Subject: Flying wing survey drone

Hello,

We need a flying wing survey drone with a steerable, stabilised camera. Our customers are crop advisers, river inspectors and security patrols, who order from our catalogue and fly alone from field edges. We expect to sell 1,500 a year.

The span is 1,100 mm and the flying mass must stay under 2 kg. It has to fly for 75 minutes on one charge at an average draw of 65 W. Our chargers and field leads suit 14.4 V packs with XT60 plugs. Packed, no piece may be longer than 750 mm, and the customer must rig it without tools.

One person launches it by hand, with no danger to the fingers. It lands on its belly on grass, sinking at up to 1.2 m/s, with a shock of no more than 15 g, and the camera must not take the landing. In the air it must stand 5 g and answer its controls up to 25 m/s. People will also pick it up by the nose, so allow 20 N there. Expect wet grass, dust and drizzle.

It carries our 4K camera module, 21 mm in diameter and 26 mm long, and nothing else. The camera must look 120° to either side, and from 15° above level to 120° below it. It should turn at 60°/s or more and keep the picture level in a 30° bank. The pilot sees the video live.

We are model aircraft builders with a small assembly bench. We have nobody for hand lay-up, and our moulds must open simply.

Regards,
Product manager

**Design reasoning**

**1. Turn the brief into loads**

I design for 1.6 kg.
- A 5 g pull-up gives 1.6 × 9.81 × 5 = 78 N, so 40 N on each wing.
- A 15 g landing gives 235 N; I use 250 N at the belly.
- The energy of a 1.2 m/s landing is ½ × 1.6 × 1.2² = 1.2 J.
- A flight takes 65 W × 1.25 h = 81 Wh.

**2. Put the propeller behind, and let it fold**

A nose propeller would turn in front of the camera. Its 140 mm blades would also reach the ground, because the shaft is only 108 mm above the floor. At the tail the view is free, but with the aircraft at rest, nose up, the shaft is only about 45 mm above the ground. So each blade folds back 90° on a 3 mm pivot.

The diameter is 280 mm. A thrust of 15 N through that disc needs 15^1.5 / √(2 × 1.225 × 0.0616) = 150 W in theory; a 230 mm disc needs 182 W. At 60% efficiency the shaft needs 250 W, or about 0.3 N m at 8,000 rpm. That is the motor's peak, so full thrust is for seconds only. The battery gives 22 A × 14.4 V = 317 W for those seconds. The motor's own bearings carry the thrust into a 4 mm firewall between two gussets.

The thrower holds two recesses in the belly while the motor is still. The autopilot starts it 0.2 s after release; at 9 m/s the drone is then 1.8 m away. I estimate the stall at 11 m/s, and 15 N accelerates 1.6 kg at 9.4 m/s², so the gap closes in a fraction of a second.

**3. Divide the airframe at two wing joints**

A one-piece wing breaks the 750 mm limit. A single joint on the centre line would cut through the battery bay. So there is a centre body with two wings, which slide onto two carbon tubes.

The main tube is 10 × 8 mm and 470 mm long. Taking the lift's lever to the centre line, 40 N × 226 mm = 9.0 N m; over a section modulus of 58 mm³ that is 156 MPa. A 6 × 4 mm tube would see 530 MPa, which leaves too little for shocks. That size serves as the short rear joiner, which mainly stops the wing twisting. An aluminium tongue and a thumb screw lock each wing, and its servo plug mates as the wing slides home.

**4. Mould the skin in foam and put the load in tubes**

Lay-up is excluded. A moulded ASA skin 1.3 mm thick over about 0.54 m² would weigh 0.75 kg. Bead foam at 100 g/l needs about 3.8 litres, or 0.38 kg, and it dents where a thin shell cracks.

Foam walls are about 5.5 mm over the wing's hollows and 5 mm in the body. Foam ribs keep the wing bays under 30 mm wide. A 6 × 4 mm carbon spar runs almost to the tip. Outboard of the main joiner it carries about 15 N at 147 mm along its length: 2.2 N m, or 130 MPa. A plywood rib hands this load to the joiner's sleeve.

**5. Land on a soft keel behind the camera**

A retracting turret would have to rise about 60 mm. That lifts its mounting plate to about 50 mm above the chord plane, through a nose that is only 37 mm high there. So the turret stays out, and a soft foam keel stands 118 mm behind it. I estimate that the keel yields at 150 to 200 N, so 1.2 J takes 6 to 8 mm. A polycarbonate shoe slides on the grass, and a nylon runner protects the tail.

A keel no lower than the ball would spare it only in a landing 5° nose up, and neither air pressure nor satellite position gives the height closely enough to time that flare. So the keel reaches 16 mm below the ball: 8 mm for its own crush, 2 mm for the turret's travel on its dampers, and 6 mm for about 3° nose down. The runner is as much deeper, to keep the folded blades off the ground. At 5° nose up the ball is 26 mm clear, and at 10°, at rest, 36 mm.

This costs drag. Straight aft, the keel hides the view down to 24° below the horizon, which is 36° away from the lowest line of sight asked.

**6. Give the camera three axes without gears**

Two axes cannot level the picture in a bank. Geared servos have play, and 1° of play is 1.7 m on the ground at 100 m. Three direct-drive motors avoid it.

| Axis | Needs, about | Steady torque | Range |
|---|---|---|---|
| Pan | 3 mN m (150 g turret, 2 mm off balance in a bank, plus acceleration) | 15 mN m | ±150° |
| Tilt | 2 mN m (80 g ball, 2 mm off balance, plus acceleration) | 10 mN m | 30° up to 150° down |
| Roll | 0.3 mN m (25 g, 1 mm off balance) | 7.5 mN m | ±35° |

The module with its cradle and roll motor is 38.5 mm long, which fits a 70 mm ball. Yoke and tilt frame are aluminium channel with 2.28 mm legs. Four silicone dampers carry the turret, and two posts catch it after 2 mm, so that a landing cannot tear them.

**7. Drive each elevon from below**

At 25 m/s the dynamic pressure is 383 Pa. If all of it pressed on the 0.0129 m² elevon, 20 mm behind the hinge, the moment would be 0.10 N m. The servo gives 0.10 N m steadily and 0.30 N m at its peak. A 13 mm arm and a 19.5 mm horn raise that to 0.15 and 0.45 N m. The elevon turns on a 2 mm carbon pin in three nylon eyes.

**8. Place the energy and the wiring**

Eight 18650 cells, four in series and two in parallel, hold 14.4 V × 7 Ah = 101 Wh. Four cells would last 47 minutes. The pack lies right behind the turret, with radio and speed controller beside it, to bring the balance point to 262 mm behind the nose tip. I estimate that this is 6% of the mean chord ahead of the neutral point.

Camera leads pass through 7 mm bores in the pan motor and the tilt pivot. They take the turning in loose coils, and end stops protect them. Servo leads run through the hollow wings. The motor's three leads part at bullet connectors.

**Making, at 1,500 sets a year**

- Skins, elevons and keel: moulded foam. The moulds open straight; pockets have 2° of draft and trailing edges are 3 mm thick.
- Nose cap, cowl, winglets, turret shells, blades and motor bracket: injection moulded, mostly with walls of 1 to 1.3 mm. The cross holes of blades, motor bracket and tip fittings are drilled in jigs.
- Tray, ribs and nose frame: 2 mm plywood, laser cut, with slots and tenons that set their places.
- Lock parts, horns and straps: laser-cut aluminium sheet.
- Motor cup, spinner, camera cradle and tilt pivot: turned. Hub, yoke and tilt frame: milled.
- Bought: carbon tubes, motors, servos, camera, battery, radio, speed controller, sensors and fasteners.

**Assembly and service**

1. Fit power board and nut plate to the tray and glue it into the lower body. Add keel, runner and motor.
2. Glue in ribs, sleeves and lock bar; fit autopilot and radio; lay on the rear deck.
3. Glue in the nose deck and raise the finished turret into its well, then add nose frame, nose ring and cap.
4. Lay spar, sleeves and ribs into each wing shell and close it. Add elevon, servo and winglet.
5. Slide on the wings, fit the propeller, strap in the battery and close the hatch.

Hatch and rear deck lift off their magnets. The keel is taped in, as a wearing part.

**Check against the brief**

- Span 1,100 mm: met, 1,099 mm over the winglets.
- Mass under 2 kg: met at 1.6 kg.
- 75 minutes at 65 W, 14.4 V, XT60: the pack holds 101 Wh against 81 Wh. The cruise draw is to be tested.
- Pieces within 750 mm: met; the longest is the body with its blades folded, 661 mm.
- Rigging without tools: met; the propeller stays on the body.
- No lay-up, simple moulds: met; no lay-up, and the moulds open straight. Moulded cross holes would need a slide each for blade, motor bracket and tip fitting, so these holes are drilled. The blade's root is therefore moulded solid, and has to be tested for voids.
- Safe hand launch: the motor is at rest in the hand; the start delay is to be tested.
- 5 g: met by calculation in joiner and spar, at 156 and 130 MPa against the roughly 600 MPa that carbon tube with lengthwise fibres bears; rib, sleeves and glue are to be tested.
- 1.2 m/s and 15 g: to be tested on the keel.
- Camera spared in landing: met by estimate for a flat arrival, with 16 mm for 8 mm of crush and 2 mm on the dampers. Not shown at 3° nose down, where 16 − 3 × 2 = 10 mm leave nothing over. Missed for a steeper arrival, which reaches the ball. Trials have to show the true crush and how far nose down people land; keel and runner must grow by any crush beyond my estimate, and by 2 mm for each further degree.
- Control at 25 m/s: met on torque.
- 20 N at the nose: to be tested.
- Camera angles and 60°/s: angles met along the line of sight. At 120° aside the wing's leading edge is 176 mm away and 62 mm above the ball's centre, so it stands 19° up (62 / 176 = tan 19°), over the 15° asked. Around that line the wing still hides part of the view up and aft. Speed met on torque, with the drag of the leads to be tested.
- Level picture in a 30° bank: met ahead, from the horizon to 30° down, and on the horizon toward the lower wing, as far as about 115° aside. Abeam the horizon then stands 30° up, so tilt reaches 30°; its coil of leads opens from 11 to 11.6 mm in radius for this, and the frame leaves it 15 mm. Missed further aside, where the wing hides the horizon, and for steeper views, which need more than 35° of roll. Roll must reach 50° each way, which levels views ahead down to 60° (tan 30° / cos 60° = tan 49°); how the leads between clip and camera must lie to allow it has to be worked out. Can the buyer do without the rest, which has no cheap cure?
- Live video: provided; its range is to be tested.
- Wet and dust: the bay drains, but the cooling vents are open. To be tested.
- Volume: suits the moulds. Not costed.

A blade that stops pointing straight down can still brush the ground. If that doesn't turn the propeller aside, it loads blade and pivot. This stays open until the motor parks the blades level; no practical runner is deep enough for a blade that hangs open.

The model that follows doesn't have the wider roll or the level parking of the blades yet, nor any depth of keel and runner that the trials may add. All three hold up its release, and so does the buyer's answer.

design.py (build123d, millimetres) builds the pieces and their assembly, and ends with product, the parts list, where each made piece names the folder of its shop programs. Its other words: bodies: what moves as one, the first standing still; joins: how the copies of a body hold; joints: a tree, each at 0 in the pose drawn; stops: copies that meet at the end of a range; loops: pins that close a linkage; cables: drawn only; order: each copy with the way it comes from, and how far; show: about six seconds of the product at work; yearly: how many are made in a year; spec: the ratings, loads, sizes and flows of such a product; drives: what moves each axis; tools: tool points with their payload; balances: it walks, flies, swims or balances. Part 1 of 4:

FILE: design.py
"""Flying wing survey drone: 1100 mm span, one folding pusher propeller, two elevons and a three-axis ball camera.

x runs along the span, y aft from the nose tip, z up from the wing's chord plane. "Left" pieces lie at +x, the aircraft's own left.
"""

import math
from bisect import bisect
from functools import cache

from build123d import *


# Stock and fits
PLY = 2  # birch plywood
SHEET, PLATE = 1.52, 2.28  # aluminium: the thicker where it is tapped
CHANNEL_WALL, CHANNEL_ROOT = 3.175, 3.5  # yoke and tilt frame are cut from stock channel; so much of each leg stays as extruded
WALL = 1.3  # small mouldings
PANEL = 1  # flush plastic covers
DRAFT = 1
FOAM_DRAFT, RIB_DRAFT = 2, 0.6
GLUE = 0.1  # bond line
COVER_PLAY = 0.6  # hatch and rear deck keep this far from all that stands up into them; foam of their width scatters by 0.25 a side
PRESS = 0.02
M2_CLEAR, M3_CLEAR = 2.2, 3.2
M2_WASHER, M3_WASHER = (5, 2.2, 0.3), (7, 3.2, 0.5)
PILOT, PILOT_DEEP, BOSS_D = 1.7, 9.5, 4.4  # for 2.2 mm thread-forming screws
TAPPING_CLEAR, WELL_D, WELL_FLOOR = 2.4, 4.8, 1.5

# Wing plan and section: rows of (x, value)
SPAN = 1100
TIP_X = 530
LEADING = [(-24, 47), (0, 38), (24, 47), (48, 66), (99, 111), (160, 162), (222, 208), (TIP_X, 438)]
TRAILING = [(0, 500), (28, 500), (40, 493), (60, 482), (90, 470), (130, 461), (170, 459), (210, 463), (250, 471), (TIP_X, 528)]
THICKNESS = [(-50, 42), (0, 44), (50, 42), (90, 37), (210, 27), (TIP_X, 11)]
WASHOUT = [(0, 0), (160, 0), (TIP_X, 2)]  # degrees
CAMBER, REFLEX_AT, TWIST_AT = 0.011, 0.8, 0.45  # shares of the chord
TRAILING_T = 3  # the thinnest edge that foam fills
WING_WALL, BODY_WALL = 5.5, 5.2  # the least foam over a hollow

# Centre body: rows of (y, value)
CAP_Y, NOSE_Y, HATCH_Y, TAIL_Y = 42, 66, 288, 500
BODY_HALF = [(NOSE_Y, 48), (110, 57), (200, 62), (300, 62), (400, 55), (TAIL_Y, 38)]
BODY_TOP = [(NOSE_Y, 37), (100, 44), (150, 48), (220, 48), (300, 44), (400, 29), (470, 13.5), (TAIL_Y, 8.5)]
BODY_BOTTOM = [(NOSE_Y, 35), (110, 39), (200, 40), (300, 38), (400, 34), (TAIL_Y, 29)]
CROWN_TOP = [(NOSE_Y, 0.65), (200, 0.9), (400, 0.9), (TAIL_Y, 0.7)]  # 0.5 is an ellipse, 1 a parabola
CROWN_BOTTOM = [(NOSE_Y, 0.65), (130, 0.55), (TAIL_Y, 0.55)]
SEAM = 0.6  # gap at wing joints and hatch
ROOT_AT, ROOT_TOE = (99, 111), 6.5  # the wing joint starts at the leading edge and closes in going aft
LINE_W, LINE_DEEP = 1, 0.6  # panel lines
DECK_LINE_Y, DECK_DIMPLE_AT, DECK_DIMPLE = 368, (14, 448), (5, 0.6)
SPAR_FROM, SPAR_SWEEP = (98, 195), 32.6
CHORD_LINES_X, ELEVON_LINE_X = (158, 252, 420, 492), 516
TWIN_LINE_X, TAIL_LINE_FROM, TAB_LINES_X, TAB_LINE_L = 486, (114, 432), (446, 458), 12

# Inside and underside of the body
TRAY_Z = -21
TRAY_PLAN = [(36, 109), (38, 111), (38, 340), (29, 430), (18, 470), (18, TAIL_Y)]
TRAY_WINDOWS = [(19, 150, 20, 24), (26, 200, 12, 22), (0, 200, 22, 22), (0, 232, 20, 20), (22, 288, 18, 44), (21, 355, 18, 14), (21, 384, 10, 36), (10, 432, 12, 40)]  # (x, y, across, along)
BAY_PLAN = [(39.6, 108), (39.6, 340), (30.6, 430), (21, 470), (21, 505)]  # its front wall keeps out what the turret's well throws up
SIDE_BAYS = [[(30, 126), (88, 126), (76, 230), (58, 230), (58, 256), (30, 256)], [(30, 324), (66, 324), (61, 375), (30, 375)], [(20, 395), (57, 395), (54, 420), (38, 432), (30, 462), (20, 462)]]
HATCH_FRONT_BAY = [(42, 60), (42, 74), (50, 84), (76, 110), (76, 130)]
HATCH_BEVEL = (3, 30)  # its front face falls back at the foot, to swing up past the nose
TROUGHS = [(21.5, 113, 35, 221), (0, 226, 29, 250), (0, 307, 29, 376), (12, 382, 29, 450)]  # under the tray: (x, y) of two corners
DRAINS, DRAIN_D = [(-26, 212), (26, 212), (0, 244), (0, 370), (-18, 444), (18, 444)], 4  # at the troughs' low ends
SHELF_Z, SHELF_Y = -7, (120, 200)  # in the side bays
INLET_AT, INLET_SIZE = (64, 118), (24, 24)  # air for each side bay; a finger pushes the hatch up through it
OUTLET_AT, OUTLET_SIZE = (65, 215), (18, 22)
GRIP_AT, GRIP_SIZE, GRIP_ROOF = (34, 278), (44, 46), -26  # thumb and fingers throw it by these two recesses, with the propeller at rest
BALANCE_AT, BALANCE_MARK = (68, 262), (10, 1)  # it balances on two dimples, 6% of the mean chord ahead of the neutral point
FASTENER_WELL, FASTENER_DEEP = 7, 4.5  # room for a clinch nut and its screw's tip
TAIL_EDGE_PLAN = [(36, 505), (43.5, 467), (70, 456), (70, 505)]  # this thin corner belongs wholly to the rear deck
HATCH_MAGNETS, DECK_MAGNETS, MAGNET_D, MAGNET_H = [(86, 117), (70, 242)], [(56, 315), (49, 438)], 8, 3
MAIN_Y, MAIN_D, MAIN_HALF = 300, 10, 235  # carbon joiner 10 x 8
REAR_Y, REAR_D, REAR_HALF = 385, 6, 105  # carbon joiner 6 x 4; it is short, and enters when the main one already guides the wing
JOINER_WALL, SLEEVE_WALL, JOINER_PLAY, JOINER_LEAD_IN = 1, 0.45, 0.1, 0.7
SPAR_D, SPAR_X = 6, (108, 524)  # carbon tube 6 x 4; it ends in the tip fitting
ROOT_RIB_Y, ROOT_RIB_WINDOWS = (176, 406), [(106, 3, 58, 17), (217, 1, 26, 12)]  # (along, up, length, height)
SPAR_RIB_X, SPAR_RIB_Y = 226, (258, 318)
RIB_COVER = 4  # foam left over a rib's edge
FOAM_RIBS_X, FOAM_RIB_T = (94, 126, 158, 190, 258, 290, 322, 354, 386), 5  # no bay is wider than 30, so a thumb always presses beside a rib
LOCK_Y, LOCK_X, LOCK_W, LOCK_HALF, TONGUE_L = 264, 52, 14, 72, 78
TONGUE_SLOT, TONGUE_KEYS = (5, 3.6), (42, 52, 62)  # the slot takes up the scatter of foam and ribs
CLINCH_HOLE = 4.2  # self-clinching nut M3
PLUG_Y, PLUG_SIZE, PLUG_NOSE, PLUG_GAP, LEAD_WAY = 352, (12, 10, 6), (4, 8, 4), 1.4, 5
PLUG_LEAD_IN, PLUG_PLAY = 1, 0.4
KEEL_Y, KEEL_Z, KEEL_SIZE, KEEL_CORNER, KEEL_DRAFT = 177, -34, (32, 86), 6, 4  # a soft foam bumper, ahead of the grip; it gives 10 mm in a landing at 1.4 m/s
KEEL_CORE, KEEL_CORE_Y = (18, 46, 52), 11
SOLE_Y, SOLE_R, SOLE_RAMP, SOLE_RISE = 186, 16, 52, 10  # its sole lies flat when the tail is down
BALL_CLEAR = 16  # the keel's lowest point lies this far below the ball's: for its crush, the turret's dampers and 3 degrees nose down
SHOE_W, SHOE_FLATS = 18, (10, 22)  # a slick strip on the sole, and its straight lengths before and behind the bend
SKID_Y, SKID_Z, SKID_FLANGE, SKID_POSTS = 452, -28.5, (88, 14, 2), [(0, -38), (0, -2)]
SKID_T, SKID_DEEP, SKID_HEEL_R = 3, 34, 8  # a runner with a long ramp, which a hand slides off
FLANGE_R, POST_HOLE = 6, 5.6
PANEL_EDGE, PANEL_BACK_Y, WING_BAY_EDGE = 8, 420, (20, 8, 17, 416)  # solid foam at leading edge, root, hinge, and from this x on

# Fittings on the spine
BUTTON_AT, BUTTON_D, BUTTON_NECK, BUTTON_GRIP = (-18, 299), 11, 8, 6
LAMPS_AT, LAMP_D = [(-18, 335), (-11, 335)], 5
WINDOW_AT, WINDOW_SIZE = (16, 322), (16, 24)
PORT_AT, PORT_SIZE, PORT_BODY = (30, 384), (9, 28), (5, 11)
RECEIVER_SIZE, RECEIVER_Z = (22, 22, 7), 26.5

# Elevons and their drive
ELEVON_X, HINGE_Y, HINGE_Z, HINGE_SWEEP = 210, 415, 1.5, 14
ELEVON_END_GAP, ELEVON_LIP, HINGE_GAP = 1, 1.5, 1.4
LIP_KNEE, LIP_BEVEL = 2.8, 21  # from this height over the pin the lip leans back by the elevon's whole travel
HINGE_PIN_D, HINGE_PIN_SPAN = 2, (3, 326)
HINGES_W, EYE_D, EYE_W, EYE_TAIL, EYE_PLAY = (22, 156, 290), 4.6, 6, 18, (0.8, 0.2, 0.8)  # the middle eye alone locates the elevon
SERVO_U, SERVO_W = -78, 32  # the servo's shaft lies ahead of the hinge line and along it
SERVO_CASE, SERVO_UP, SERVO_SHAFT_AT = (22.8, 12, 22.7), 6.8, 6.1  # 12 mm wing servo
SERVO_EARS, SERVO_EAR_T, SERVO_PITCH, SERVO_COLLAR = 32.3, 2.5, 27.8, 4
SERVO_ARM, HORN_ARM, ARM_FACE, ARM_T = 13, 19.5, 15, 1.5
EYE_BORE, EYE_CORE, EYE_MOUTH = 2.1, 1.7, 2.7  # reamed, as moulded, and over the lead-in
SERVO_BAY, SERVO_COVER = (37, 34), (42, 39)
SERVO_FLOOR, SERVO_RIB, SERVO_BOSS_W, SERVO_STRAP, SERVO_NIP = 1.2, (1.2, 9), -7.5, (35, 8), 0.25  # the strap bears on the case before it meets its bosses
COVER_MARK = (10, 16, 6)  # an oval and its place
ROD_D, ROD_OFFSET, ROD_THREAD = 2, 3.5, 10
LINK_L, LINK_GRIP, LINK_BALL, LINK_PLAY = 15, 7, 4.8, 0.02  # M2 ball link
HORN_FOOT = 20
CONNECTOR_SIZE, CONNECTOR_IN, CONNECTOR_WAY = (8.5, 4, 24), 8, (13, 7, 34)  # the servo's plug is drawn out through this way, on its slack lead
FAIRING_U, FAIRING_W, FAIRING_Z = (-100, -46), (39, 58), (-11.2, -18.7)
FAIRING_FLANGE, FAIRING_SPIGOT, FAIRING_PLAY = 5, 2, 0.3  # its flange is taped to a flat pad of the wing, and its spigot stands in the pad's opening
PAD_U, PAD_W = (-108, -45), (12, 65)  # the pad also thickens the floor under the servo

# Winglets: rows of (z, leading edge, trailing edge, inner bulge, outer bulge)
WINGLET_X = 536.5  # the halves meet here
WINGLET = [(-8, 448, 524, 3, 4.5), (-6, 439, 530, 4.5, 9), (-1, 435, 532, 5.6, 12.5), (6, 436, 532, 6, 13.5), (16, 443, 532, 6, 12), (40, 459, 535, 5.8, 9.5),
           (80, 485, 540, 5, 6.5), (109, 504, 544, 4.3, 4.5), (113, 507, 544, 3.8, 3.8), (115, 511, 543, 2.4, 2.4)]
WINGLET_WALL, CUFF = 1.1, 0.8
WINGLET_PEGS = [(490, 55), (520, 96)]
WINGLET_LINE, WINGLET_LINE_SIZE = [(515, 14), (534, 100)], (0.7, 0.2)  # on the inner face
TIP_SCREWS_Y, TIP_SCREW_Z, TIP_BOSS_D, TIP_TONGUE = (453, 481), 0, 6.6, (42, 26, 2)
TIP_CHEEK = 2.4  # two of them straddle the spar
TIP_WELL_D = 6.2
INSERT_HOLE = 4  # heat-set insert M3

# Nose cap: rows of (y, half width, top, bottom, fullness; 1 is a diamond)
CAP = [(0, 0.8, 0.6, 0.8, 1.2), (10.5, 11.5, 6, 11.5, 1.35), (21, 21.5, 11, 20, 1.6), (31.5, 30, 15.5, 25.5, 1.9), (CAP_Y, 38, 20, 29, 2.1)]
CAP_LIP = 2
CAP_SCREWS = [(-7, 7), (7, 7)]
RING_SCREWS_X, RING_SCREWS_Z, RING_RIB = 21, (5, 20), 0.9
OVAL_Y, OVAL_SIZE, OVAL_LINE, OVAL_DEEP = 59, (11, 5.2), 0.5, 0.3  # its size as seen from the front
NOSE_FRAME_HALF, NOSE_FRAME_TOP, NOSE_FRAME_SHOULDER, NOSE_FRAME_FOOT = 44, 33, (27, 24), -9
FRAME_TENON = (23, 10)  # into the nose deck: (x, width)
KNEE_X, KNEE_OUTLINE = 33.5, [(0, 0), (38, 0), (38, 5), (20, 5), (4, 14), (0, 14)]  # two knees brace the frame
KNEE_FRONT_TENON, KNEE_FOOT_TENON = (7, 6), (19, 14)  # (place, width)

# Camera turret
PAN_Y, PAN_POSE = 68, 12
BALL_R, BALL_HALF, CHEEK_GAP = 35, 23, 1.2
FACE_R, LENS_R, LENS_Y = 25, 16.5, -29.5
VENT_Z, VENT_SIZE, VENT_RIB = -22, (13, 4), 1.6
SIDE_HOLE_R, SHELL_POSTS_Z, FRAME_POSTS_Z = 13, 28, 10.5
BEZEL_Y, APERTURE_R, GLASS_D, GLASS_T = -26.5, 10.5, 24, 1
BEZEL_STEPS = [(15.7, 2.7), (15, 1.7), (13.6, 1.7), (12.9, 0.7), (11.4, 0.7)]  # (radius, height) of its rings
BROW_Y, BROW_LEAN = -29.2, 40  # a facet rises from the top of the lens
TURRET_TOP, SKIRT_Z, COLLAR_SEAM = 40.5, 32, 0.3
YOKE_HALF, YOKE_Z, YOKE_W, CABLE_SLOT, CABLE_SLOT_X = 26, 36.8, 30, 4.5, 20
CHEEK_SCREWS, CHEEK_OVAL, CHEEK_LINE_Z = [(-9, 26), (9, 26)], (34, 13), -3
PAN_MOTOR = dict(d=28, h=11.5, bore=7, spigot=10, holes=4, stator_pcd=19, rotor_pcd=16)
TILT_MOTOR = dict(d=22, h=10, bore=2, spigot=5, holes=3, stator_pcd=14, rotor_pcd=11)
ROLL_MOTOR = dict(d=18, h=9, bore=2, spigot=4, holes=2, stator_pcd=10, rotor_pcd=10)
SPIGOT_H, SPIGOT_PLAY = 1, 0.2  # each motor has a spigot on both faces, which is this much under its hole
FRAME_LEFT, FRAME_BACK, FRAME_H = -21, 15, 28
YOKE_STOCK, FRAME_STOCK = 57.15, 38.1  # width and depth of the two channels
PIVOT_FLANGE, PIVOT_D, PIVOT_BORE, PIVOT_PCD, PIVOT_FLARE, FLANGE_T = 20, 9, 7, 15, 0.5, 1.75
PIVOT_GAP = 0.8  # the tilt motor's own bearings carry the ball; the frame meets the pivot only in a knock
CAMERA_D, CAMERA_L, CAMERA_LENS_D, CAMERA_LENS_L = 21, 17, 19, 9
CRADLE_L, CRADLE_WALL, CRADLE_SEAT, CRADLE_SCREW = 12, 1.1, 3.5, 8.5
DAMPER, DAMPER_SQUARE, GIMBAL_PLATE = dict(d=6, h=6, thread=2, stud=2.5, deep=3), 40, 47
CATCH_AT, CATCH_L, CATCH_HOLE, CATCH_WASHER = (20.5, 3.8), 10, 6.8, (8, 2.7, 0.8)  # two posts pass freely through the nose deck; their washers catch the turret after 2 mm
PAN_STOP, PAN_STOP_L, PAN_LUG = (13.5, 13.5), 10, (1.3, 6, 4.5)  # a post and a lug meet at 164 degrees each way, before the leads tighten
TILT_STOP_Z, TILT_LUG = 17, (2.4, 3, 2)  # a screw's tip and a lug meet just short of half a turn each way
BUSH_D, BUSH_FLANGE = 8, 12
WELL_R, WELL_TOP = 36.5, -19
NOSE_DECK_PLAN = [(26, 44), (36, 60), (36, NOSE_Y + GLUE), (42, NOSE_Y + GLUE), (42, 110)]  # its rear edge is the battery's front stop
DECK_SLOT, DECK_SLOT_Y, DECK_HOLE = (27, 8), 69.5, 13  # for the gimbal's leads
COIL_WINDOW, FRAME_GROMMET_AT = (28, 18.5), (8, 24.5)  # the pan coil lies in the nose frame's window, and is held in a grommet above it
GROMMET_L, GROMMET_NIP, GROMMET_FLANGE, PAN_BUNDLE, TILT_BUNDLE = 4, 0.2, 9, 3.1, 2.7  # four leads pass the pan axis and three the tilt axis
PAN_COIL = [(0, 0, -12), (0, 0, -7), (-730, 1.2, -2), (-660, 3.8, 4), (-605, 6.6, 8), (-545, 8, 10.8), (-480, 8, 11.4), (-420, 8, 12), (-360, 8, 12.6), (-300, 8, 13.2), (-240, 8, 14), (-180, 8, 15),
            (-135, 10, 17.5), (-100, 13, 20.5), (-60, 12.5, 23.6), (-37, 10, 24.5), (-24, 8.75, 24.5), (-7, 8.05, 24.5)]  # the leads' middle: (angle, radius, place along the axis)
TILT_COIL = [(0, 0, -25), (0, 0, -23), (0, 0, -21.3), (-535, 1.4, -18.3), (-508, 5.3, -16.1), (-488, 8.9, -16.5), (-465, 11, -16.8), (-400, 11, -16.8), (-350, 11, -16.7), (-300, 11, -16.4),
             (-250, 11, -15.9), (-200, 11, -15.3), (-150, 11, -14.6), (-100, 11.5, -14), (-50, 12.2, -13.6), (0, 13, -13.5), (30, 15, -13.5), (45, 18.4, -13.5)]
CLIP_AT, CLIP_SCREW_X, CLIP_W, CLIP_T = (-13.5, 10.5), -7.5, 5, 0.6  # (x, z) on the tilt frame's web

# Motor and propeller
THRUST_Z, FIREWALL_Y = -5, 505
BRACKET_Y, BRACKET_W, BRACKET_FOOT = 458, 32, 3.5
FIREWALL_T, FIREWALL_UP = 4, 11  # its thickness at the shaft, and its height over it
GUSSET_X, GUSSET_T, GUSSET_H = 10.5, 2.4, (6, 21)  # inner face, root, and height at the front and the back
BRACKET_PITCH, NUT_PLATE, NUT_PLATE_Y = (12, 26), (22, 38), 479  # the screws go in from above, into clinch nuts under the tray
MOTOR_D, MOTOR_H, MOTOR_BASE, MOTOR_STATOR, MOTOR_STACK = 37.3, 30, 32, 31, 15  # outrunner 3115
MOTOR_PCD, MOTOR_FOOT, MOTOR_SEAT, SHAFT_D, SHAFT_L = 19, 4, 14, 5, 16  # four M3 on a 19 mm circle, M5 shaft
CUP_D, CUP_BORE, CUP_BASE, CUP_L, CUP_RIM_D, CUP_RIM_L = 42, 40, 2, 23, 44.4, 6
CUP_VENT_D, CUP_VENT_PCD, SHAFT_HOLE = 8, 29, 8
COWL = [(TAIL_Y + 0.3, 34, 23.5, 25), (511, 29.5, 23.2, 24.2)]  # (y, half width, above and below the shaft)
COWL_LIP, COWL_LIP_LEAN = 19, 3  # a brow comes down to this height over the shaft, and leaves a slot
PROP_R, PROP_PITCH, PROP_POSE = 140, 178, 3  # 11 x 7 inch; the blades are paired by weight, within 0.02 g
PIVOT_R, BLADE_ROOT_W, BLADE_ROOT_T, BLADE_PIVOT_D = 21, 8, 9, 3  # folding blade root: 8 mm wide, 3 mm pivot
HUB_T, HUB_W, HUB_PLAY, BLADE_PLAY, DRIVE_PIN_R, DRIVE_PIN_D = 9.5, 14, 0.3, 0.12, 5, 2
HUB_RELIEF_W, HUB_RELIEF_DEEP = 5, 0.8  # a groove in each fork's floor clears the stub of the blade's gate
SPINNER_D, SPINNER_L, SPINNER_NECK, SPINNER_TIP, SPINNER_ARC = 16, 22, 6, 1.5, 24
SPINNER_THREAD, SPINNER_DRILL, SPINNER_BAR = 8, 11, (3, 14)
BLADE_EDGE, BLADE_NECK = 0.8, (12, 3.8)
BLADE_HOLE = BLADE_PIVOT_D + 0.1  # for the pivot; it is drilled in a jig, so the mould needs no slide
BLADE = [(28, 3.7, 3.7, 3.4), (38, 5.5, 5, 3.8), (48, 9, 7.5, 3.6), (58, 11, 9, 3.3), (68, 12, 10, 3), (82, 11, 10, 2.8), (96, 9.5, 9.5, 2.5),
         (110, 7.5, 8.5, 2.2), (123, 5, 8, 1.9), (134, 2.5, 7, 1.6), (PROP_R, 0.5, 4.5, 1.3)]  # (radius, leading edge, trailing edge, thickness)

# Battery, boards and radio
CELL_D, BATTERY_Y, BATTERY_L, STRAP_W, STRAP_T = 18.6, 110, 68, 20, 1  # eight 18650 cells, four across and two high
PAD_SIZE, PADS_Y = (72, 12, 4), (130, 170)  # they grip the pack, and cushion it in a landing
PCB, BOARD_CORNER = 1.6, 3
STACK_Y, STACK_SQUARE, STACK_SPACER, STACK_POST = 232, 30.5, 5, 8  # flight controller pattern 30.5 mm, M3
STACK_DAMPER = dict(d=7, h=7, thread=3, stud=4, deep=4)  # four of them keep the motor's shaking from the gyroscope
POWER_BOARD, POWER_BOARD_SHIFT, AUTOPILOT_BOARD = (64, 64), -9, (64, 46)
XT60_SIZE, XT60_PITCH, XT60_HOLE, XT60_AT = (15.6, 8.2, 15.5), 7.2, 4.5, (17, -33)  # XT60 plug and socket
GIMBAL_BOARD, GIMBAL_BOARD_Y, GIMBAL_BOARD_HOLES, SMALL_POST = (62, 31), 92, (55, 24), 5
RADIO_AT, RADIO_SIZE = (-61, 154, SHELF_Z), (40, 40, 13)  # radio and speed controller lie beside the battery, in the inlets' air, which also keeps the balance point forward
FAN_SIZE, FAN_SQUARE = (25, 25, 6), 20
ESC_AT, ESC_SIZE = (56, 156, SHELF_Z), (26, 52, 11)
PITOT_AT, PITOT_FLANGE, PITOT_MAST = (-74, 192, -14.5), (12, 1.5), (6, 7.5, 6)  # under the right wing root; the mast's diameter, and its length above and below the flange's seat
PITOT_D, PITOT_DROP, PITOT_L, PITOT_BEND = 4, 24, 45, 8
NIPPLE_D, NIPPLE_L, NIPPLE_PITCH, HOSE_D = 2, 4, 3.2, 3
AIR_DATA_AT, AIR_DATA_SIZE = (-53, 192, SHELF_Z), (16, 14, 5)
COMPASS_Y, COMPASS_SIZE = 372, (12, 12, 3)  # as far from magnets, motors and battery leads as the bay allows
BULLET_D, BULLET_L, BULLETS_X, BULLET_Y, BULLET_Z = 5, 22, (20, 14, 8), 409, -11  # the motor's three leads part here
SOCKET_H, FINE_SOCKET_H = 4.3, 1.8  # keyed JST sockets, as (x, y) on their boards: upright ones by their middle, lying ones by their mouth
POWER_OUTLET = (-POWER_BOARD[0] / 2, 0)
AUTOPILOT_INLET, AUTOPILOT_OUTLET = (-AUTOPILOT_BOARD[0] / 2, 0), (0, -AUTOPILOT_BOARD[1] / 2)
AUTOPILOT_SOCKETS = {"left servo": (23.3, 18.5), "motor": (7, 18.5), "radio": (-4, 18.5), "right servo": (-23.3, 18.5), "receiver": (28, 8), "service": (28, -3.6), "panel": (-27.8, -17.2),
                     "compass": (22, 7), "air data": (28, -14)}
GIMBAL_INLET = (-GIMBAL_BOARD[0] / 2, 0)
GIMBAL_SOCKETS = {"pan": (18.3, -11.5), "tilt": (6.1, -11.5), "roll": (-6.1, -11.5), "camera": (-18.3, -11.5)}
AERIAL_SIZE, FLAT_AERIAL_Y = (60, 9, 1), 338  # one aerial lies along the span and one stands upright, so each covers the other's blind cone
UPRIGHT_AERIAL_AT, UPRIGHT_AERIAL_SIZE = (0, 283, -30), (4, 58)

# Places that follow from the sizes
PAN_FACE_Z = -PLY - DAMPER["h"] - PLATE
BALL_Z = PAN_FACE_Z - PAN_MOTOR["h"] - TURRET_TOP
CHORD_Z = BALL_CLEAR + BALL_R - BALL_Z  # held level, the keel just touches the floor
COWL_END_Y = FIREWALL_Y + CUP_L - CUP_RIM_L
TRAY_TOP = TRAY_Z + PLY
BATTERY_Z = TRAY_TOP + PAD_SIZE[2]
FRAME_RIGHT = YOKE_HALF - TILT_MOTOR["h"]
COLLAR_HALF = BALL_HALF + CHEEK_GAP - COLLAR_SEAM
SERVO_MID = SERVO_SHAFT_AT - SERVO_CASE[0] / 2
HORN_W = SERVO_W + ARM_FACE - SHEET / 2
ROD_DROP = HORN_ARM - HINGE_Z - SERVO_ARM + SERVO_FLOOR
ROD_CENTRES = math.hypot(SERVO_U, ROD_DROP)
ROD_L = ROD_CENTRES - 2 * (LINK_L - LINK_GRIP)
POWER_Z = TRAY_TOP + STACK_SPACER
AUTOPILOT_Z = POWER_Z + PCB + STACK_POST + STACK_DAMPER["h"]
ON_FLOOR = (Align.CENTER, Align.CENTER, Align.MIN)
HANGING = (Align.CENTER, Align.CENTER, Align.MAX)


def tan(degrees):
    return math.tan(math.radians(degrees))


def upright(origin, turn):
    """An upright plane with u aft, v up and w outboard, turned about z."""
    c, s = math.cos(math.radians(turn)), math.sin(math.radians(turn))
    return Plane(origin, x_dir=(-s, c, 0), z_dir=(c, s, 0))


def station(y):
    """The plane across the aircraft at y, seen from the front; it extrudes forward."""
    return Plane.XZ.offset(-y)


ROOT = upright((*ROOT_AT, 0), ROOT_TOE)
HINGE = upright((ELEVON_X, HINGE_Y, HINGE_Z), HINGE_SWEEP)
HINGE_PLAN = Plane(HINGE.origin - (0, 0, HINGE_Z), x_dir=HINGE.z_dir, z_dir=(0, 0, 1))  # x along the hinge, y aft of it
SPAR = upright((*SPAR_FROM, 0), SPAR_SWEEP)
SERVO = HINGE.location * Pos(SERVO_U, SERVO_FLOOR - HINGE_Z, SERVO_W)
SERVO_SEAT = HINGE_PLAN.location * Pos(SERVO_W, SERVO_U + SERVO_MID, SERVO_FLOOR - SERVO_CASE[1] / 2)
SERVO_CENTRE = (SERVO * Pos(SERVO_MID, -SERVO_FLOOR, 0)).position


# ---------------------------------------------------------------- The skin


def curve(rows, at):
    """The value at a place on a smooth curve through rows of (place, value), which never overshoots them."""
    steps = [b[0] - a[0] for a, b in zip(rows, rows[1:])]
    rates = [(b[1] - a[1]) / h for a, b, h in zip(rows, rows[1:], steps)]
    slopes = [rates[0], *(2 * p * q / (p + q) if p * q > 0 else 0 for p, q in zip(rates, rates[1:])), rates[-1]]
    k = min(max(bisect([r[0] for r in rows], at) - 1, 0), len(steps) - 1)
    t, h = (at - rows[k][0]) / steps[k], steps[k]
    return (1 + 2 * t) * (1 - t) ** 2 * rows[k][1] + t * (1 - t) ** 2 * h * slopes[k] + t * t * (3 - 2 * t) * rows[k + 1][1] + t * t * (t - 1) * h * slopes[k + 1]


def spaced(first, last, count):
    return [first + (last - first) * k / (count - 1) for k in range(count)]


def crowded(first, last, count):
    """Stations that lie closer toward both ends."""
    return [first + (last - first) * (0.03 * s + 0.97 * math.sin(s * math.pi / 2) ** 2) for s in spaced(0, 1, count)]


def mirrored(half):
    """A whole outline from the points of its +x side."""
    return [*half, *((-x, y) for x, y in reversed(half))]


def square(across, along, y=0):
    return [(i * across / 2, y + j * along / 2) for i in (-1, 1) for j in (-1, 1)]


def both(place, flat=False):
    """A place on the left side and its twin on the right, for a piece that is symmetric about its own XZ plane (flat: about XY)."""
    left, flip = Plane(place), lambda v: Vector(-v.X, v.Y, v.Z)
    return [place, Plane(flip(left.origin), x_dir=flip(left.x_dir), z_dir=flip(left.z_dir) * (-1 if flat else 1)).location]


def joint_plane(sign, offset):
    """A face of the left (sign 1) or right wing joint, so far outboard of its middle."""
    left = ROOT.offset(offset)
    return Plane((sign * left.origin.X, left.origin.Y, 0), z_dir=(sign * left.z_dir.X, left.z_dir.Y, 0))


def root_x(y):
    return ROOT_AT[0] - (y - ROOT_AT[1]) * math.tan(math.radians(ROOT_TOE))


def root_u(y):
    return (y - ROOT_AT[1]) / math.cos(math.radians(ROOT_TOE))


def hinge_y(x):
    return HINGE_Y + (x - ELEVON_X) * math.tan(math.radians(HINGE_SWEEP))


def spar_y(x):
    return SPAR_FROM[1] + (x - SPAR_FROM[0]) * math.tan(math.radians(SPAR_SWEEP))


def foil(x, y, side):
    """Height of the reflexed wing section above (side 1) or below (side -1) the chord plane."""
    nose = curve(LEADING, abs(x))
    chord = curve(TRAILING, abs(x)) - nose
    s = min(max((y - nose) / chord, 0), 1)
    half = 5 * curve(THICKNESS, abs(x)) * (0.2969 * s**0.5 - 0.126 * s - 0.3516 * s**2 + 0.2843 * s**3 - 0.1036 * s**4) + TRAILING_T / 2 * s  # NACA four-digit thickness
    camber = CAMBER * chord * 9 * s * (1 - s) * (REFLEX_AT - s)
    twist = math.radians(curve(WASHOUT, abs(x))) * (s - TWIST_AT) * chord
    return camber + twist + side * half


def skin(x, y, side=1):
    """Height of the skin where the raised centre body blends into the wing."""
    crown = max(1 - (x / curve(BODY_HALF, y)) ** 2, 0) ** curve(CROWN_TOP if side > 0 else CROWN_BOTTOM, y)
    hump = curve(BODY_TOP if side > 0 else BODY_BOTTOM, y) * crown
    return side * (hump**4 + foil(x, y, side) ** 4) ** 0.25


def lining(x, y, side, wall):
    """Height of the inside of the skin; it stays on its own side of the chord plane."""
    slope = math.hypot(1, skin(x + 0.5, y, side) - skin(x - 0.5, y, side), skin(x, y + 0.5, side) - skin(x, y - 0.5, side))
    return side * max(abs(skin(x, y, side)) - wall * slope, 0.5)


def on_skin(at, size, turn=0):
    """The plane in which a flat cover of that size lies flush with the upper skin."""
    a, b = (Vector(size[0] / 3, 0).rotate(Axis.Z, turn), Vector(0, size[1] / 3).rotate(Axis.Z, turn))
    lift = lambda step: Vector(at[0] + step.X, at[1] + step.Y, skin(at[0] + step.X, at[1] + step.Y))
    across, along = lift(a) - lift(-a), lift(b) - lift(-b)
    return Plane((lift(a) + lift(-a) + lift(b) + lift(-b)) / 4, x_dir=across, z_dir=across.cross(along))


def spline(points):
    return Edge.make_spline([Vector(p) for p in points], parameters=list(range(len(points))))


def closed(points, *corners):
    """A spline through the points, led back to its start by straight lines over the corners."""
    way = [points[-1], *corners, points[0]]
    return Wire([spline(points), *(Edge.make_line(a, b) for a, b in zip(way, way[1:]))])


def body_reach(y):
    """Half width of the body's section: out to the leading edge, and no further than a little past the wing joint."""
    low, high = 0, 300
    for _ in range(40):
        low, high = ((low + high) / 2, high) if curve(LEADING, (low + high) / 2) < y else (low, (low + high) / 2)
    limit = root_x(y) + 8
    return low if low < limit else limit + 14 * math.tanh((low - limit) / 14)


@cache
def body_skin(side):
    """The upper or lower half of the centre body, between the two wing joints."""
    sections = []
    for y in crowded(NOSE_Y, TAIL_Y + 4, 56):
        across = [body_reach(y) * math.sin(t) for t in spaced(-math.pi / 2, math.pi / 2, 61)]
        sections.append(closed([(across[0], y, 0), *((x, y, skin(x, y, side)) for x in across[1:-1]), (across[-1], y, 0)]))
    edge = [(x, curve(TRAILING, x)) for x in spaced(TRAILING[1][0], 70, 8)]
    with BuildPart() as body:
        add(Solid.make_loft(sections))
        with BuildSketch():
            with BuildLine():
                Spline(edge)
                Polyline(edge[-1], (70, 520), (0, 520), (0, TAIL_Y), edge[0])
            make_face()
            mirror(about=Plane.YZ)
        extrude(amount=60, both=True, mode=Mode.SUBTRACT)
        for sign in (1, -1):
            split(bisect_by=joint_plane(sign, -SEAM / 2), keep=Keep.BOTTOM)
    return body.part


@cache
def body_room(side, wall=BODY_WALL):
    sections = []
    for y in crowded(NOSE_Y - 2, TAIL_Y + 8, 40):
        reach = 130 * math.tanh(body_reach(y) / 130)
        sections.append(closed([(x, y, lining(x, y, side, wall)) for x in spaced(-reach, reach, 35)], (reach, y, -2 * side), (-reach, y, -2 * side)))
    return Solid.make_loft(sections)


def wing_section(x, grow=0):
    nose, tail = curve(LEADING, x), curve(TRAILING, x)
    run = [nose + (tail - nose) * (1 - math.cos(t)) for t in spaced(0, math.pi / 2, 13)]
    upper, lower = ([(x, y + grow * (2 * (y - nose) / (tail - nose) - 1), foil(x, y, side) + side * grow) for y in run[1:]] for side in (1, -1))
    return closed([*reversed(upper), (x, nose - grow, foil(x, nose, 1)), *lower])


@cache
def wing_skin():
    """The left wing with its elevon, from the wing joint to the winglet."""
    with BuildPart() as wing:
        add(Solid.make_loft([wing_section(x) for x in spaced(50, TIP_X, 28)]))
        split(bisect_by=ROOT.offset(SEAM / 2))
    return wing.part


@cache
def wing_room(wall=WING_WALL, ends=(64, 424)):
    sections = []
    for x in spaced(*ends, 16):
        run = spaced(curve(LEADING, x) + 9, hinge_y(max(x, ELEVON_X)), 12)
        upper, lower = ([(x, y, side * max(side * foil(x, y, side) - wall, 0.5)) for y in run] for side in (1, -1))
        sections.append(Wire([spline(upper), Edge.make_line(upper[-1], lower[-1]), spline(lower[::-1]), Edge.make_line(lower[0], upper[0])]))
    return Solid.make_loft(sections)


def panel_line(start, end, height, step=9):
    """A V-groove that follows the upper skin from start to end; those along the chord are a little finer."""
    deep = LINE_DEEP * (0.8 if start[0] == end[0] else 1)
    side = (Vector(end) - Vector(start)).normalized().rotate(Axis.Z, 90) * LINE_W
    count = max(round(math.dist(start, end) / step), 8)
    shares = crowded(0, 1, 2 * count) if start[1] < curve(LEADING, abs(start[0])) + 1 else spaced(0, 1, count)  # closer where it runs round the leading edge
    spots = [Vector(p.X, p.Y, height(p.X, p.Y, 1)) for p in (Vector(start) + (Vector(end) - Vector(start)) * s for s in shares)]
    return Solid.make_loft([Wire.make_polygon([p - (0, 0, deep), p + side + (0, 0, LINE_DEEP), p - side + (0, 0, LINE_DEEP)]) for p in spots])


def nose_section(y, wall=0):
    """The nose at y, in four quarters that meet at the crease, the keel and the chines; with a wall, its inside."""
    half, top, bottom, full = (curve([(r[0], r[k]) for r in CAP], min(y, CAP_Y)) for k in range(1, 5))
    share = max(y - CAP_Y, 0) / (NOSE_Y - CAP_Y)
    share += 0.12 * share * (1 - share)  # the ring swells a little between cap and body
    reach, steep = BODY_HALF[0][1], 1 + 0.4 * max(1 - y / CAP_Y, 0)
    half += (reach - half) * share - 1.35 * steep * wall
    across = [t + (0.4 + 0.6 * share) * (math.sin(t * math.pi / 2) - t) for t in spaced(0, 1, 10)]
    quarters = []
    for side, high in ((1, top), (-1, bottom)):
        heights = [(u, (1 - share) * side * high * (1 - u**full) + share * skin(u * reach, NOSE_Y, side) * (u < 1)) for u in across]
        quarters.append([(u * half, z * (1 - 1.15 * steep * wall / abs(heights[0][1]))) for u, z in heights])
    upper, lower = quarters
    return Wire([spline([(hand * x, y, z) for x, z in points[::way]]) for points, hand, way in ((upper, 1, 1), (lower, 1, -1), (lower, -1, 1), (upper, -1, -1))])


def nose_skin(start, end, wall=0):
    return Solid.make_loft([nose_section(y, wall) for y in spaced(start, end, 6)])


def winglet_skin(side, wall=0):
    """The outer (side 1) or inner (side -1) half of the left winglet; with a wall, the room in it."""
    rows = [(r[0], r[1], r[2], r[4] if side > 0 else r[3]) for r in WINGLET]
    run = [0]
    for a, b in zip(WINGLET, WINGLET[1:]):
        run.append(run[-1] + math.hypot(b[0] - a[0], 2 * (b[4] - a[4])))
    sections = []
    for s in spaced(0, run[-1], 34):
        z, nose, tail, bulge = (curve([(t, r[k]) for t, r in zip(run, rows)], s) for k in range(4))
        z += wall * (1 - 2 * s / run[-1])
        nose, tail, bulge = nose + 1.5 * wall, tail - 2.5 * wall, bulge - wall
        along = [(1 - math.cos(t)) / 2 for t in spaced(0, math.pi, 15)]
        points = [(WINGLET_X + side * bulge * 2 * (u**0.5 * (1 - u) ** 0.42) * (1.2 - 0.55 * u) / 1.03, nose + (tail - nose) * u, z) for u in along]
        sections.append(closed(points, *([(WINGLET_X - side, tail, z), (WINGLET_X - side, nose, z)] if wall else [])))
    return Solid.make_loft(sections)


def blade_section(r):
    """Points round the blade at radius r, about its pivot: x along the blade, y along the pivot, z aft."""
    lead, trail, thick = (curve([(row[0], row[k]) for row in BLADE], r) for k in (1, 2, 3))
    pitch = math.atan(PROP_PITCH / (2 * math.pi * r)) * min((r - BLADE[0][0]) / 18, 1)
    points = []
    for t in spaced(-math.pi / 2, math.pi / 2, 17):
        s = 1 - math.cos(t)
        along = -lead + (lead + trail) * s
        across = math.copysign(thick * 1.25 * s**0.5 * (1 - s) + BLADE_EDGE / 2 * s, t) - 0.12 * (lead + trail - BLADE_ROOT_W) * s * (1 - s)
        points.append(Vector(r - PIVOT_R, across * math.sin(pitch) - along * math.cos(pitch), along * math.sin(pitch) + across * math.cos(pitch)))
    return points


# ---------------------------------------------------------------- Shared features


def pocket(outline, start, end):
    """A drafted pocket that opens at height start and narrows toward end."""
    rooms = []
    for face in outline.faces():
        with BuildPart() as room:
            with BuildSketch(Plane.XY.offset(start)):
                add(face)
            extrude(amount=abs(end - start), dir=(0, 0, end - start))
            draft(room.faces().filter_by(Plane.XY, reverse=True), Plane((0, 0, start), z_dir=(0, 0, end - start)), FOAM_DRAFT)
        rooms.append(room.part)
    return Compound(rooms)


def plan(*outlines, both_sides=False):
    with BuildSketch() as drawn:
        for points in outlines:
            add(Face(Wire.make_polygon(points if sum(a[0] * b[1] - b[0] * a[1] for a, b in zip(points, points[1:] + points[:1])) > 0 else points[::-1])))
        if both_sides:
            mirror(about=Plane.YZ)
    return drawn.sketch


def post(at, way, d, length, draft=RIB_DRAFT):
    """A round boss, pin or hole that starts at diameter d and widens along its way by the draft."""
    return Solid.make_cone(d / 2, d / 2 + length * math.tan(math.radians(draft)), length, Plane(at, z_dir=way))


def pilot_hole(mouth, way):
    return post(Vector(mouth) + Vector(way) * PILOT_DEEP, -Vector(way), PILOT - 0.1, PILOT_DEEP)


def rod(at, way, d, length):
    return Solid.make_cylinder(d / 2, length, Plane(at, z_dir=way))


def other_hand(piece):
    with BuildPart() as twin:
        add(piece)
        mirror(about=Plane.YZ, mode=Mode.REPLACE)
    return twin.part


def sleeve_d(joiner_d):
    return joiner_d + JOINER_PLAY + 2 * SLEEVE_WALL


def rib_outline(x_at, span, u_at, grow=0):
    """A rib between two stations, in arcs that stay under the skin; u aft, v up."""
    edge = lambda side: [(u_at(y) + grow * (k - 2) / 2, skin(x_at(y) + PLY, y, side) - side * (RIB_COVER - grow)) for k, y in enumerate(spaced(*span, 5))]
    upper, lower = edge(1), edge(-1)
    with BuildSketch() as outline:
        with BuildLine():
            for points in (upper, lower):
                ThreePointArc(*points[:3])
                ThreePointArc(*points[2:])
            Line(upper[0], lower[0])
            Line(upper[-1], lower[-1])
        make_face()
    return outline.sketch


@cache
def root_seats(play=GLUE / 2):
    """Where the left wing joint's ribs, sleeves and plugs lie in the foam, on both sides of the joint, with so much room all round."""
    with BuildPart() as seats:
        with BuildSketch(ROOT):
            add(rib_outline(root_x, ROOT_RIB_Y, root_u, play + GLUE))
        extrude(amount=PLY + play, both=True)
        for y, d, half in ((MAIN_Y, MAIN_D, MAIN_HALF), (REAR_Y, REAR_D, REAR_HALF)):
            add(rod((1, y, 0), (1, 0, 0), sleeve_d(d) + 2 * play, half + JOINER_PLAY - 1))
        with Locations((root_x(PLUG_Y), PLUG_Y, 0)):
            Box(2 * (PLUG_SIZE[0] + play) + PLUG_GAP, PLUG_SIZE[1] + 2 * play, PLUG_SIZE[2] + 2 * play)
    return seats.part


@cache
def body_seats(play=GLUE / 2):
    with BuildPart() as seats:
        add(root_seats(play))
        mirror(about=Plane.YZ)
        with Locations(*mirrored(HATCH_MAGNETS + DECK_MAGNETS)):
            Cylinder(MAGNET_D / 2 + GLUE / 2, 2 * MAGNET_H)
    return seats.part


def spine_planes():
    return on_skin(WINDOW_AT, WINDOW_SIZE), on_skin(PORT_AT, PORT_SIZE)


def button_seat():
    return Vector(*BUTTON_AT, skin(*BUTTON_AT) - 1.5)


def lamp_seats():
    return [Vector(x, y, round(skin(*LAMPS_AT[0]) - 5.5)) for x, y in LAMPS_AT]


def flange(size, grow=0):
    with BuildSketch() as outline:
        RectangleRounded(size[1] + 2 * grow, size[0] + 2 * grow, FLANGE_R + grow)
    return outline.sketch


STACK_HOLES = square(STACK_SQUARE, STACK_SQUARE, STACK_Y)
BRACKET_SCREWS = square(*BRACKET_PITCH, NUT_PLATE_Y)
RING_SCREWS = mirrored([(RING_SCREWS_X, z) for z in RING_SCREWS_Z])
FAN_HOLES = square(FAN_SQUARE, FAN_SQUARE)
DAMPER_HOLES = square(DAMPER_SQUARE, DAMPER_SQUARE, PAN_Y)
GIMBAL_BOARD_POSTS = square(*GIMBAL_BOARD_HOLES, GIMBAL_BOARD_Y)
SKID_HOLES = [(x, SKID_Y + y) for x, y in SKID_POSTS]
STRAP_Y = BATTERY_Y + BATTERY_L / 2 + 6
SERVO_LEAD = [Vector(root_x(PLUG_Y) + PLUG_GAP / 2 + PLUG_SIZE[0], PLUG_Y, 0), (SERVO * Pos(0, -SERVO_FLOOR, SERVO_UP - SERVO_CASE[2])).position]
SERVO_WAY = Plane(SERVO_LEAD[1], x_dir=(SERVO_LEAD[0] - SERVO_LEAD[1]).rotate(Axis.Z, 90), z_dir=SERVO_LEAD[0] - SERVO_LEAD[1])  # z toward the root, y up
CATCH_HOLES = mirrored([CATCH_AT])

# ---------------------------------------------------------------- Centre body


def make_lower_body():
    with BuildPart() as bays:
        add(pocket(plan(*SIDE_BAYS, both_sides=True), 1, TRAY_Z))
        with Locations((0, sum(SHELF_Y) / 2, SHELF_Z)):
            Box(SPAN, SHELF_Y[1] - SHELF_Y[0], 40, align=HANGING, mode=Mode.SUBTRACT)  # shelves for speed controller and radio
        for inner, front, outer, back in TROUGHS:
            add(pocket(plan([(inner, front), (outer, front), (outer, back), (inner, back)], both_sides=True), 1, -45))
        add(body_room(-1), mode=Mode.INTERSECT)
    with BuildPart() as body:
        add(body_skin(-1))
        with BuildSketch():
            add(plan(TAIL_EDGE_PLAN, both_sides=True))
        extrude(amount=20, both=True, mode=Mode.SUBTRACT)
        add(bays.part, mode=Mode.SUBTRACT)
        add(pocket(plan(mirrored(BAY_PLAN)), 1, TRAY_Z), mode=Mode.SUBTRACT)  # equipment bay, with the tray's bed
        add(rod((0, PAN_Y, 1), (0, 0, -1), 2 * WELL_R, 60), mode=Mode.SUBTRACT)  # the turret's well
        with BuildSketch(Plane.XY.offset(-PLY)):
            with Locations((0, NOSE_Y)):
                Rectangle(2 * (NOSE_DECK_PLAN[-1][0] + GLUE), 2 * (NOSE_DECK_PLAN[-1][1] - NOSE_Y + GLUE))
        with BuildSketch(Plane.XY.offset(-SHEET)):
            with Locations((0, LOCK_Y)):
                Rectangle(2 * (LOCK_HALF + GLUE), LOCK_W + 2 * GLUE)
        with BuildSketch(Plane.XY.offset(TRAY_Z - SHEET - GLUE)):
            with Locations((0, NUT_PLATE_Y)):
                Rectangle(NUT_PLATE[0] + 1, NUT_PLATE[1] + 1)
        extrude(amount=3, mode=Mode.SUBTRACT)  # beds for nose deck, lock bar and nut plate
        with BuildSketch(Plane.XY.offset(-PLY - FASTENER_DEEP)):
            with Locations(*mirrored([(LOCK_X, LOCK_Y)])):
                Circle(FASTENER_WELL / 2)
            with Locations(*mirrored([(GIMBAL_BOARD_POSTS[-1][0], BAY_PLAN[0][1])])):
                SlotOverall(2 * FASTENER_WELL, FASTENER_WELL, rotation=90)
        with BuildSketch(Plane.XY.offset(TRAY_Z - FASTENER_DEEP)):
            with Locations(*BRACKET_SCREWS, *STACK_HOLES[::2]):
                Circle(FASTENER_WELL / 2)
        with BuildSketch(Plane.XY.offset(TRAY_Z - STRAP_T - 0.2)):
            with Locations((0, STRAP_Y)):
                Rectangle(4 * CELL_D + 2 * STRAP_T + 2, STRAP_W + 2)
        extrude(amount=12, mode=Mode.SUBTRACT)
        with BuildSketch(Plane.XY.offset(KEEL_Z)):
            with Locations((0, KEEL_Y)):
                RectangleRounded(KEEL_SIZE[0] + 2 * GLUE, KEEL_SIZE[1] + 2 * GLUE, KEEL_CORNER + GLUE)
        with BuildSketch(Plane.XY.offset(SKID_Z)):
            with Locations((0, SKID_Y)):
                add(flange(SKID_FLANGE, 2 * GLUE))
        extrude(amount=-10, mode=Mode.SUBTRACT)  # sockets for keel and skid
        for hole in SKID_HOLES:
            add(rod((*hole, SKID_Z - 1), (0, 0, 1), POST_HOLE, 20), mode=Mode.SUBTRACT)
        add(rod(UPRIGHT_AERIAL_AT, (0, 0, 1), UPRIGHT_AERIAL_SIZE[0] + GLUE, 20), mode=Mode.SUBTRACT)
        with BuildSketch():
            for place, size in ((INLET_AT, INLET_SIZE), (OUTLET_AT, OUTLET_SIZE)):
                with Locations(*mirrored([place])):
                    RectangleRounded(*size, min(size) / 3)
            with Locations(*DRAINS):
                Circle(DRAIN_D / 2)
            with Locations(PITOT_AT[:2]):
                Circle((PITOT_MAST[0] + GLUE) / 2)
        extrude(amount=-60, mode=Mode.SUBTRACT)
        add(rod(PITOT_AT, (0, 0, -1), PITOT_FLANGE[0] + 2 * GLUE, 10), mode=Mode.SUBTRACT)
        with BuildSketch(mode=Mode.PRIVATE) as grips:
            with Locations(*mirrored([GRIP_AT])):
                RectangleRounded(*GRIP_SIZE, 8)
        add(pocket(grips.sketch, -45, GRIP_ROOF), mode=Mode.SUBTRACT)
        for x, y in mirrored([BALANCE_AT]):
            add(rod((x, y, skin(x, y, -1) + BALANCE_MARK[1]), (0, 0, -1), BALANCE_MARK[0], 10), mode=Mode.SUBTRACT)
        add(body_seats(), mode=Mode.SUBTRACT)
    return body.part


@cache
def upper_body():
    """Hatch and rear deck, before they are parted."""
    thumb_room = [(30, LOCK_Y - 20), (LOCK_X + 9, LOCK_Y - 20), (LOCK_X + 9, HATCH_Y - 6), (30, HATCH_Y - 6)]
    with BuildPart() as bays:
        add(pocket(plan(mirrored(BAY_PLAN), mirrored(HATCH_FRONT_BAY), *SIDE_BAYS, thumb_room, both_sides=True), -1, 50))
        add(body_room(1), mode=Mode.INTERSECT)
        with Locations((*WINDOW_AT, RECEIVER_Z)):
            Box(RECEIVER_SIZE[0] + 2, RECEIVER_SIZE[1] + 8, 30, align=ON_FLOOR, mode=Mode.SUBTRACT)  # pad for the satellite receiver
        with Locations((*BUTTON_AT, button_seat().Z - BUTTON_GRIP)):
            Cylinder(BUTTON_D / 2 + 2, 20, align=ON_FLOOR, mode=Mode.SUBTRACT)
        with Locations(sum(lamp_seats(), Vector()) / 2 - (0, 0, 1)):
            Box(18, 11, 20, align=ON_FLOOR, mode=Mode.SUBTRACT)
    with BuildPart() as upper:
        add(body_skin(1))
        add(bays.part, mode=Mode.SUBTRACT)
        with Locations((0, LOCK_Y, 0)):
            Box(200, LOCK_W + 8, 2 * (SHEET + COVER_PLAY), mode=Mode.SUBTRACT)  # the wings' tongues slide in here, and the hatch swings clear of them
        add(body_seats(COVER_PLAY), mode=Mode.SUBTRACT)
    return upper.part


HATCH_FRONT = Plane((0, NOSE_Y + SEAM + HATCH_BEVEL[0], 0), z_dir=(0, *HATCH_BEVEL[::-1]))


def make_hatch():
    with BuildPart() as hatch:
        add(upper_body())
        split(bisect_by=station(HATCH_Y - SEAM / 2))
        split(bisect_by=station(NOSE_Y + SEAM), keep=Keep.BOTTOM)
        split(bisect_by=HATCH_FRONT)
    return hatch.part


def make_rear_deck():
    window, port = spine_planes()
    with BuildPart() as corners:
        add(body_skin(-1))
        with BuildSketch():
            add(plan(TAIL_EDGE_PLAN, both_sides=True))
            offset(amount=-COVER_PLAY)
        extrude(amount=20, both=True, mode=Mode.INTERSECT)
    with BuildPart() as deck:
        add(upper_body())
        split(bisect_by=station(HATCH_Y + SEAM / 2), keep=Keep.BOTTOM)
        add(corners.part)
        add(panel_line((-root_x(DECK_LINE_Y) - 2, DECK_LINE_Y), (root_x(DECK_LINE_Y) + 2, DECK_LINE_Y), skin, 5), mode=Mode.SUBTRACT)
        with BuildSketch(on_skin(DECK_DIMPLE_AT, (DECK_DIMPLE[0],) * 2).offset(-DECK_DIMPLE[1])):
            Circle(DECK_DIMPLE[0] / 2 - DECK_DIMPLE[1])
        extrude(amount=2, taper=-45, mode=Mode.SUBTRACT)
        for plane, size in ((window, WINDOW_SIZE), (port, PORT_SIZE)):
            with BuildSketch(plane.offset(-PANEL)):
                RectangleRounded(size[0] + 2 * GLUE, size[1] + 2 * GLUE, 1.5)
            extrude(amount=4, mode=Mode.SUBTRACT)
        with Locations((*WINDOW_AT, RECEIVER_Z - 1)):
            Box(WINDOW_SIZE[0] - 5, WINDOW_SIZE[1] - 5, 30, align=ON_FLOOR, mode=Mode.SUBTRACT)
        with Locations(port.origin):
            Box(PORT_BODY[0] + 0.4, PORT_BODY[1] + 0.4, 24, mode=Mode.SUBTRACT)
        add(rod(button_seat(), (0, 0, 1), BUTTON_D + 0.4, 10), mode=Mode.SUBTRACT)
        add(rod(button_seat() + (0, 0, 1), (0, 0, -1), BUTTON_NECK + GLUE, 20), mode=Mode.SUBTRACT)
        for seat in lamp_seats():
            add(rod(seat - (0, 0, 1), (0, 0, 1), LAMP_D + GLUE, 20), mode=Mode.SUBTRACT)
        with BuildSketch(Plane(sum(lamp_seats(), Vector()) / 2)):
            SlotCenterToCenter(LAMPS_AT[1][0] - LAMPS_AT[0][0], LAMP_D + 2)
        extrude(amount=-6, mode=Mode.SUBTRACT)  # the lamps' flanges seat in this recess
        for x, z in MOTOR_HOLES[:2]:
            add(rod((x, TAIL_Y - 3, THRUST_Z + z), (0, 1, 0), M3_WASHER[0], 5), mode=Mode.SUBTRACT)  # room for the motor's upper screws
    return deck.part


def make_tray():
    with BuildPart() as tray:
        with BuildSketch():
            add(plan(mirrored(TRAY_PLAN)))
            with Locations(*mirrored([(TRAY_PLAN[1][0], STRAP_Y)])):
                Rectangle(2 * (TRAY_PLAN[1][0] - 2 * CELL_D), STRAP_W + 2, mode=Mode.SUBTRACT)  # the strap goes round here
            for x, y, across, along in TRAY_WINDOWS:
                with Locations(*mirrored([(x, y)])):
                    RectangleRounded(across, along, 4, mode=Mode.SUBTRACT)
            for holes, d in ((STACK_HOLES + BRACKET_SCREWS, M3_CLEAR), ([UPRIGHT_AERIAL_AT[:2]], POST_HOLE), (SKID_HOLES, TAPPING_CLEAR)):
                with Locations(*holes):
                    Circle(d / 2, mode=Mode.SUBTRACT)
        extrude(amount=PLY)
    return tray.part


def make_nose_deck():
    with BuildPart() as deck:
        with BuildSketch():
            add(plan(mirrored(NOSE_DECK_PLAN)))
            with Locations(*DAMPER_HOLES, *GIMBAL_BOARD_POSTS):
                Circle(M2_CLEAR / 2, mode=Mode.SUBTRACT)
            with Locations(*[(x, PAN_Y + y) for x, y in CATCH_HOLES]):
                Circle(CATCH_HOLE / 2, mode=Mode.SUBTRACT)
            with Locations((0, DECK_SLOT_Y)):
                SlotOverall(*DECK_SLOT, mode=Mode.SUBTRACT)
            with Locations((0, PAN_Y)):
                Circle(DECK_HOLE / 2, mode=Mode.SUBTRACT)
            with Locations(*mirrored([(FRAME_TENON[0], NOSE_Y - PLY / 2)])):
                Rectangle(FRAME_TENON[1] + GLUE, PLY + GLUE, mode=Mode.SUBTRACT)
            with Locations(*mirrored([(KNEE_X, NOSE_Y + KNEE_FOOT_TENON[0])])):
                Rectangle(PLY + GLUE, KNEE_FOOT_TENON[1] + GLUE, mode=Mode.SUBTRACT)
        extrude(amount=PLY)
    return deck.part


def make_nose_frame():
    half, foot, gate = NOSE_FRAME_HALF, NOSE_FRAME_FOOT, NOSE_DECK_PLAN[1][0] + GLUE
    with BuildPart() as frame:
        with BuildSketch():
            with BuildLine():
                ThreePointArc((half, 0), NOSE_FRAME_SHOULDER, (0, NOSE_FRAME_TOP))
                Polyline((0, NOSE_FRAME_TOP), (0, 0), (gate, 0), (gate, foot), (half - 4, foot), (half, 0))
            make_face()
            mirror(about=Plane.YZ)
            RectangleRounded(COIL_WINDOW[0], 2 * COIL_WINDOW[1], 3, mode=Mode.SUBTRACT)
            with Locations(FRAME_GROMMET_AT):
                Circle(PIVOT_BORE / 2, mode=Mode.SUBTRACT)
            with Locations(*RING_SCREWS):
                Circle(TAPPING_CLEAR / 2, mode=Mode.SUBTRACT)
            with Locations(*mirrored([(FRAME_TENON[0], 0)])):
                Rectangle(FRAME_TENON[1], 2 * PLY)
            with Locations(*mirrored([(KNEE_X, KNEE_FRONT_TENON[0])])):
                Rectangle(PLY + GLUE, KNEE_FRONT_TENON[1] + GLUE, mode=Mode.SUBTRACT)
        extrude(amount=PLY)
    return frame.part


def make_nose_knee():
    """About the corner between frame and deck: x aft, y up."""
    with BuildPart() as knee:
        with BuildSketch():
            add(plan(KNEE_OUTLINE))
            with Locations((0, KNEE_FRONT_TENON[0])):
                Rectangle(2 * PLY, KNEE_FRONT_TENON[1])
            with Locations((KNEE_FOOT_TENON[0], 0)):
                Rectangle(KNEE_FOOT_TENON[1], 2 * PLY)
        extrude(amount=PLY / 2, both=True)
    return knee.part


def aslant(width, lean):
    """The length of the slot that passes a tube or bar which leans so far from square to a rib."""
    return round(width / math.cos(math.radians(lean)) + PLY * tan(lean) + GLUE, 1)


def make_root_rib():
    """All four are cut alike, and set the pitch of sleeves, tongue and plug in body and wings."""
    with BuildPart() as rib:
        with BuildSketch():
            add(rib_outline(root_x, ROOT_RIB_Y, root_u))
            for y, d in ((MAIN_Y, MAIN_D), (REAR_Y, REAR_D)):
                with Locations((root_u(y), 0)):
                    SlotOverall(aslant(sleeve_d(d), ROOT_TOE), sleeve_d(d) + GLUE, mode=Mode.SUBTRACT)
            with Locations((root_u(LOCK_Y), SHEET / 2)):
                Rectangle(aslant(LOCK_W + 0.3, ROOT_TOE), SHEET + 0.6, mode=Mode.SUBTRACT)
            with Locations((root_u(PLUG_Y), 0)):
                Rectangle(aslant(PLUG_SIZE[1], ROOT_TOE), PLUG_SIZE[2] + 2 * GLUE, mode=Mode.SUBTRACT)
            for u, v, *size in ROOT_RIB_WINDOWS:
                with Locations((u, v)):
                    SlotOverall(*size, mode=Mode.SUBTRACT)
        extrude(amount=PLY / 2, both=True)
    return rib.part


def make_lock_bar():
    with BuildPart() as bar:
        with BuildSketch():
            RectangleRounded(2 * LOCK_HALF, LOCK_W, 2)
            with Locations(*mirrored([(LOCK_X, 0)])):
                Circle(CLINCH_HOLE / 2, mode=Mode.SUBTRACT)
            SlotOverall(2 * (LOCK_X - LOCK_W + 4), LOCK_W / 2, mode=Mode.SUBTRACT)
        extrude(amount=SHEET)
    return bar.part


def sole(inset, flats=(100, 100)):
    """What lies above the keel's ramp, bend and sole, so far inside the shoe's outer face; about the bend's centre: u aft, v up."""
    r = SOLE_R - inset
    ramp, rise = ([Vector(u, v).rotate(Axis.Z, turn) for u, v in ((0, -r), (flat, -r), (flat, abs(flat)))] for turn, flat in ((-SOLE_RAMP, -flats[0]), (SOLE_RISE, flats[1])))
    with BuildSketch() as side:
        with BuildLine():
            RadiusArc(ramp[0], rise[0], -r)
            Polyline(*rise, *ramp[::-1])
        make_face()
    return side.sketch


SOLE = Pos(0, SOLE_Y - KEEL_Y, SOLE_R - CHORD_Z - KEEL_Z)  # the bend's centre, from the middle of the keel's seat
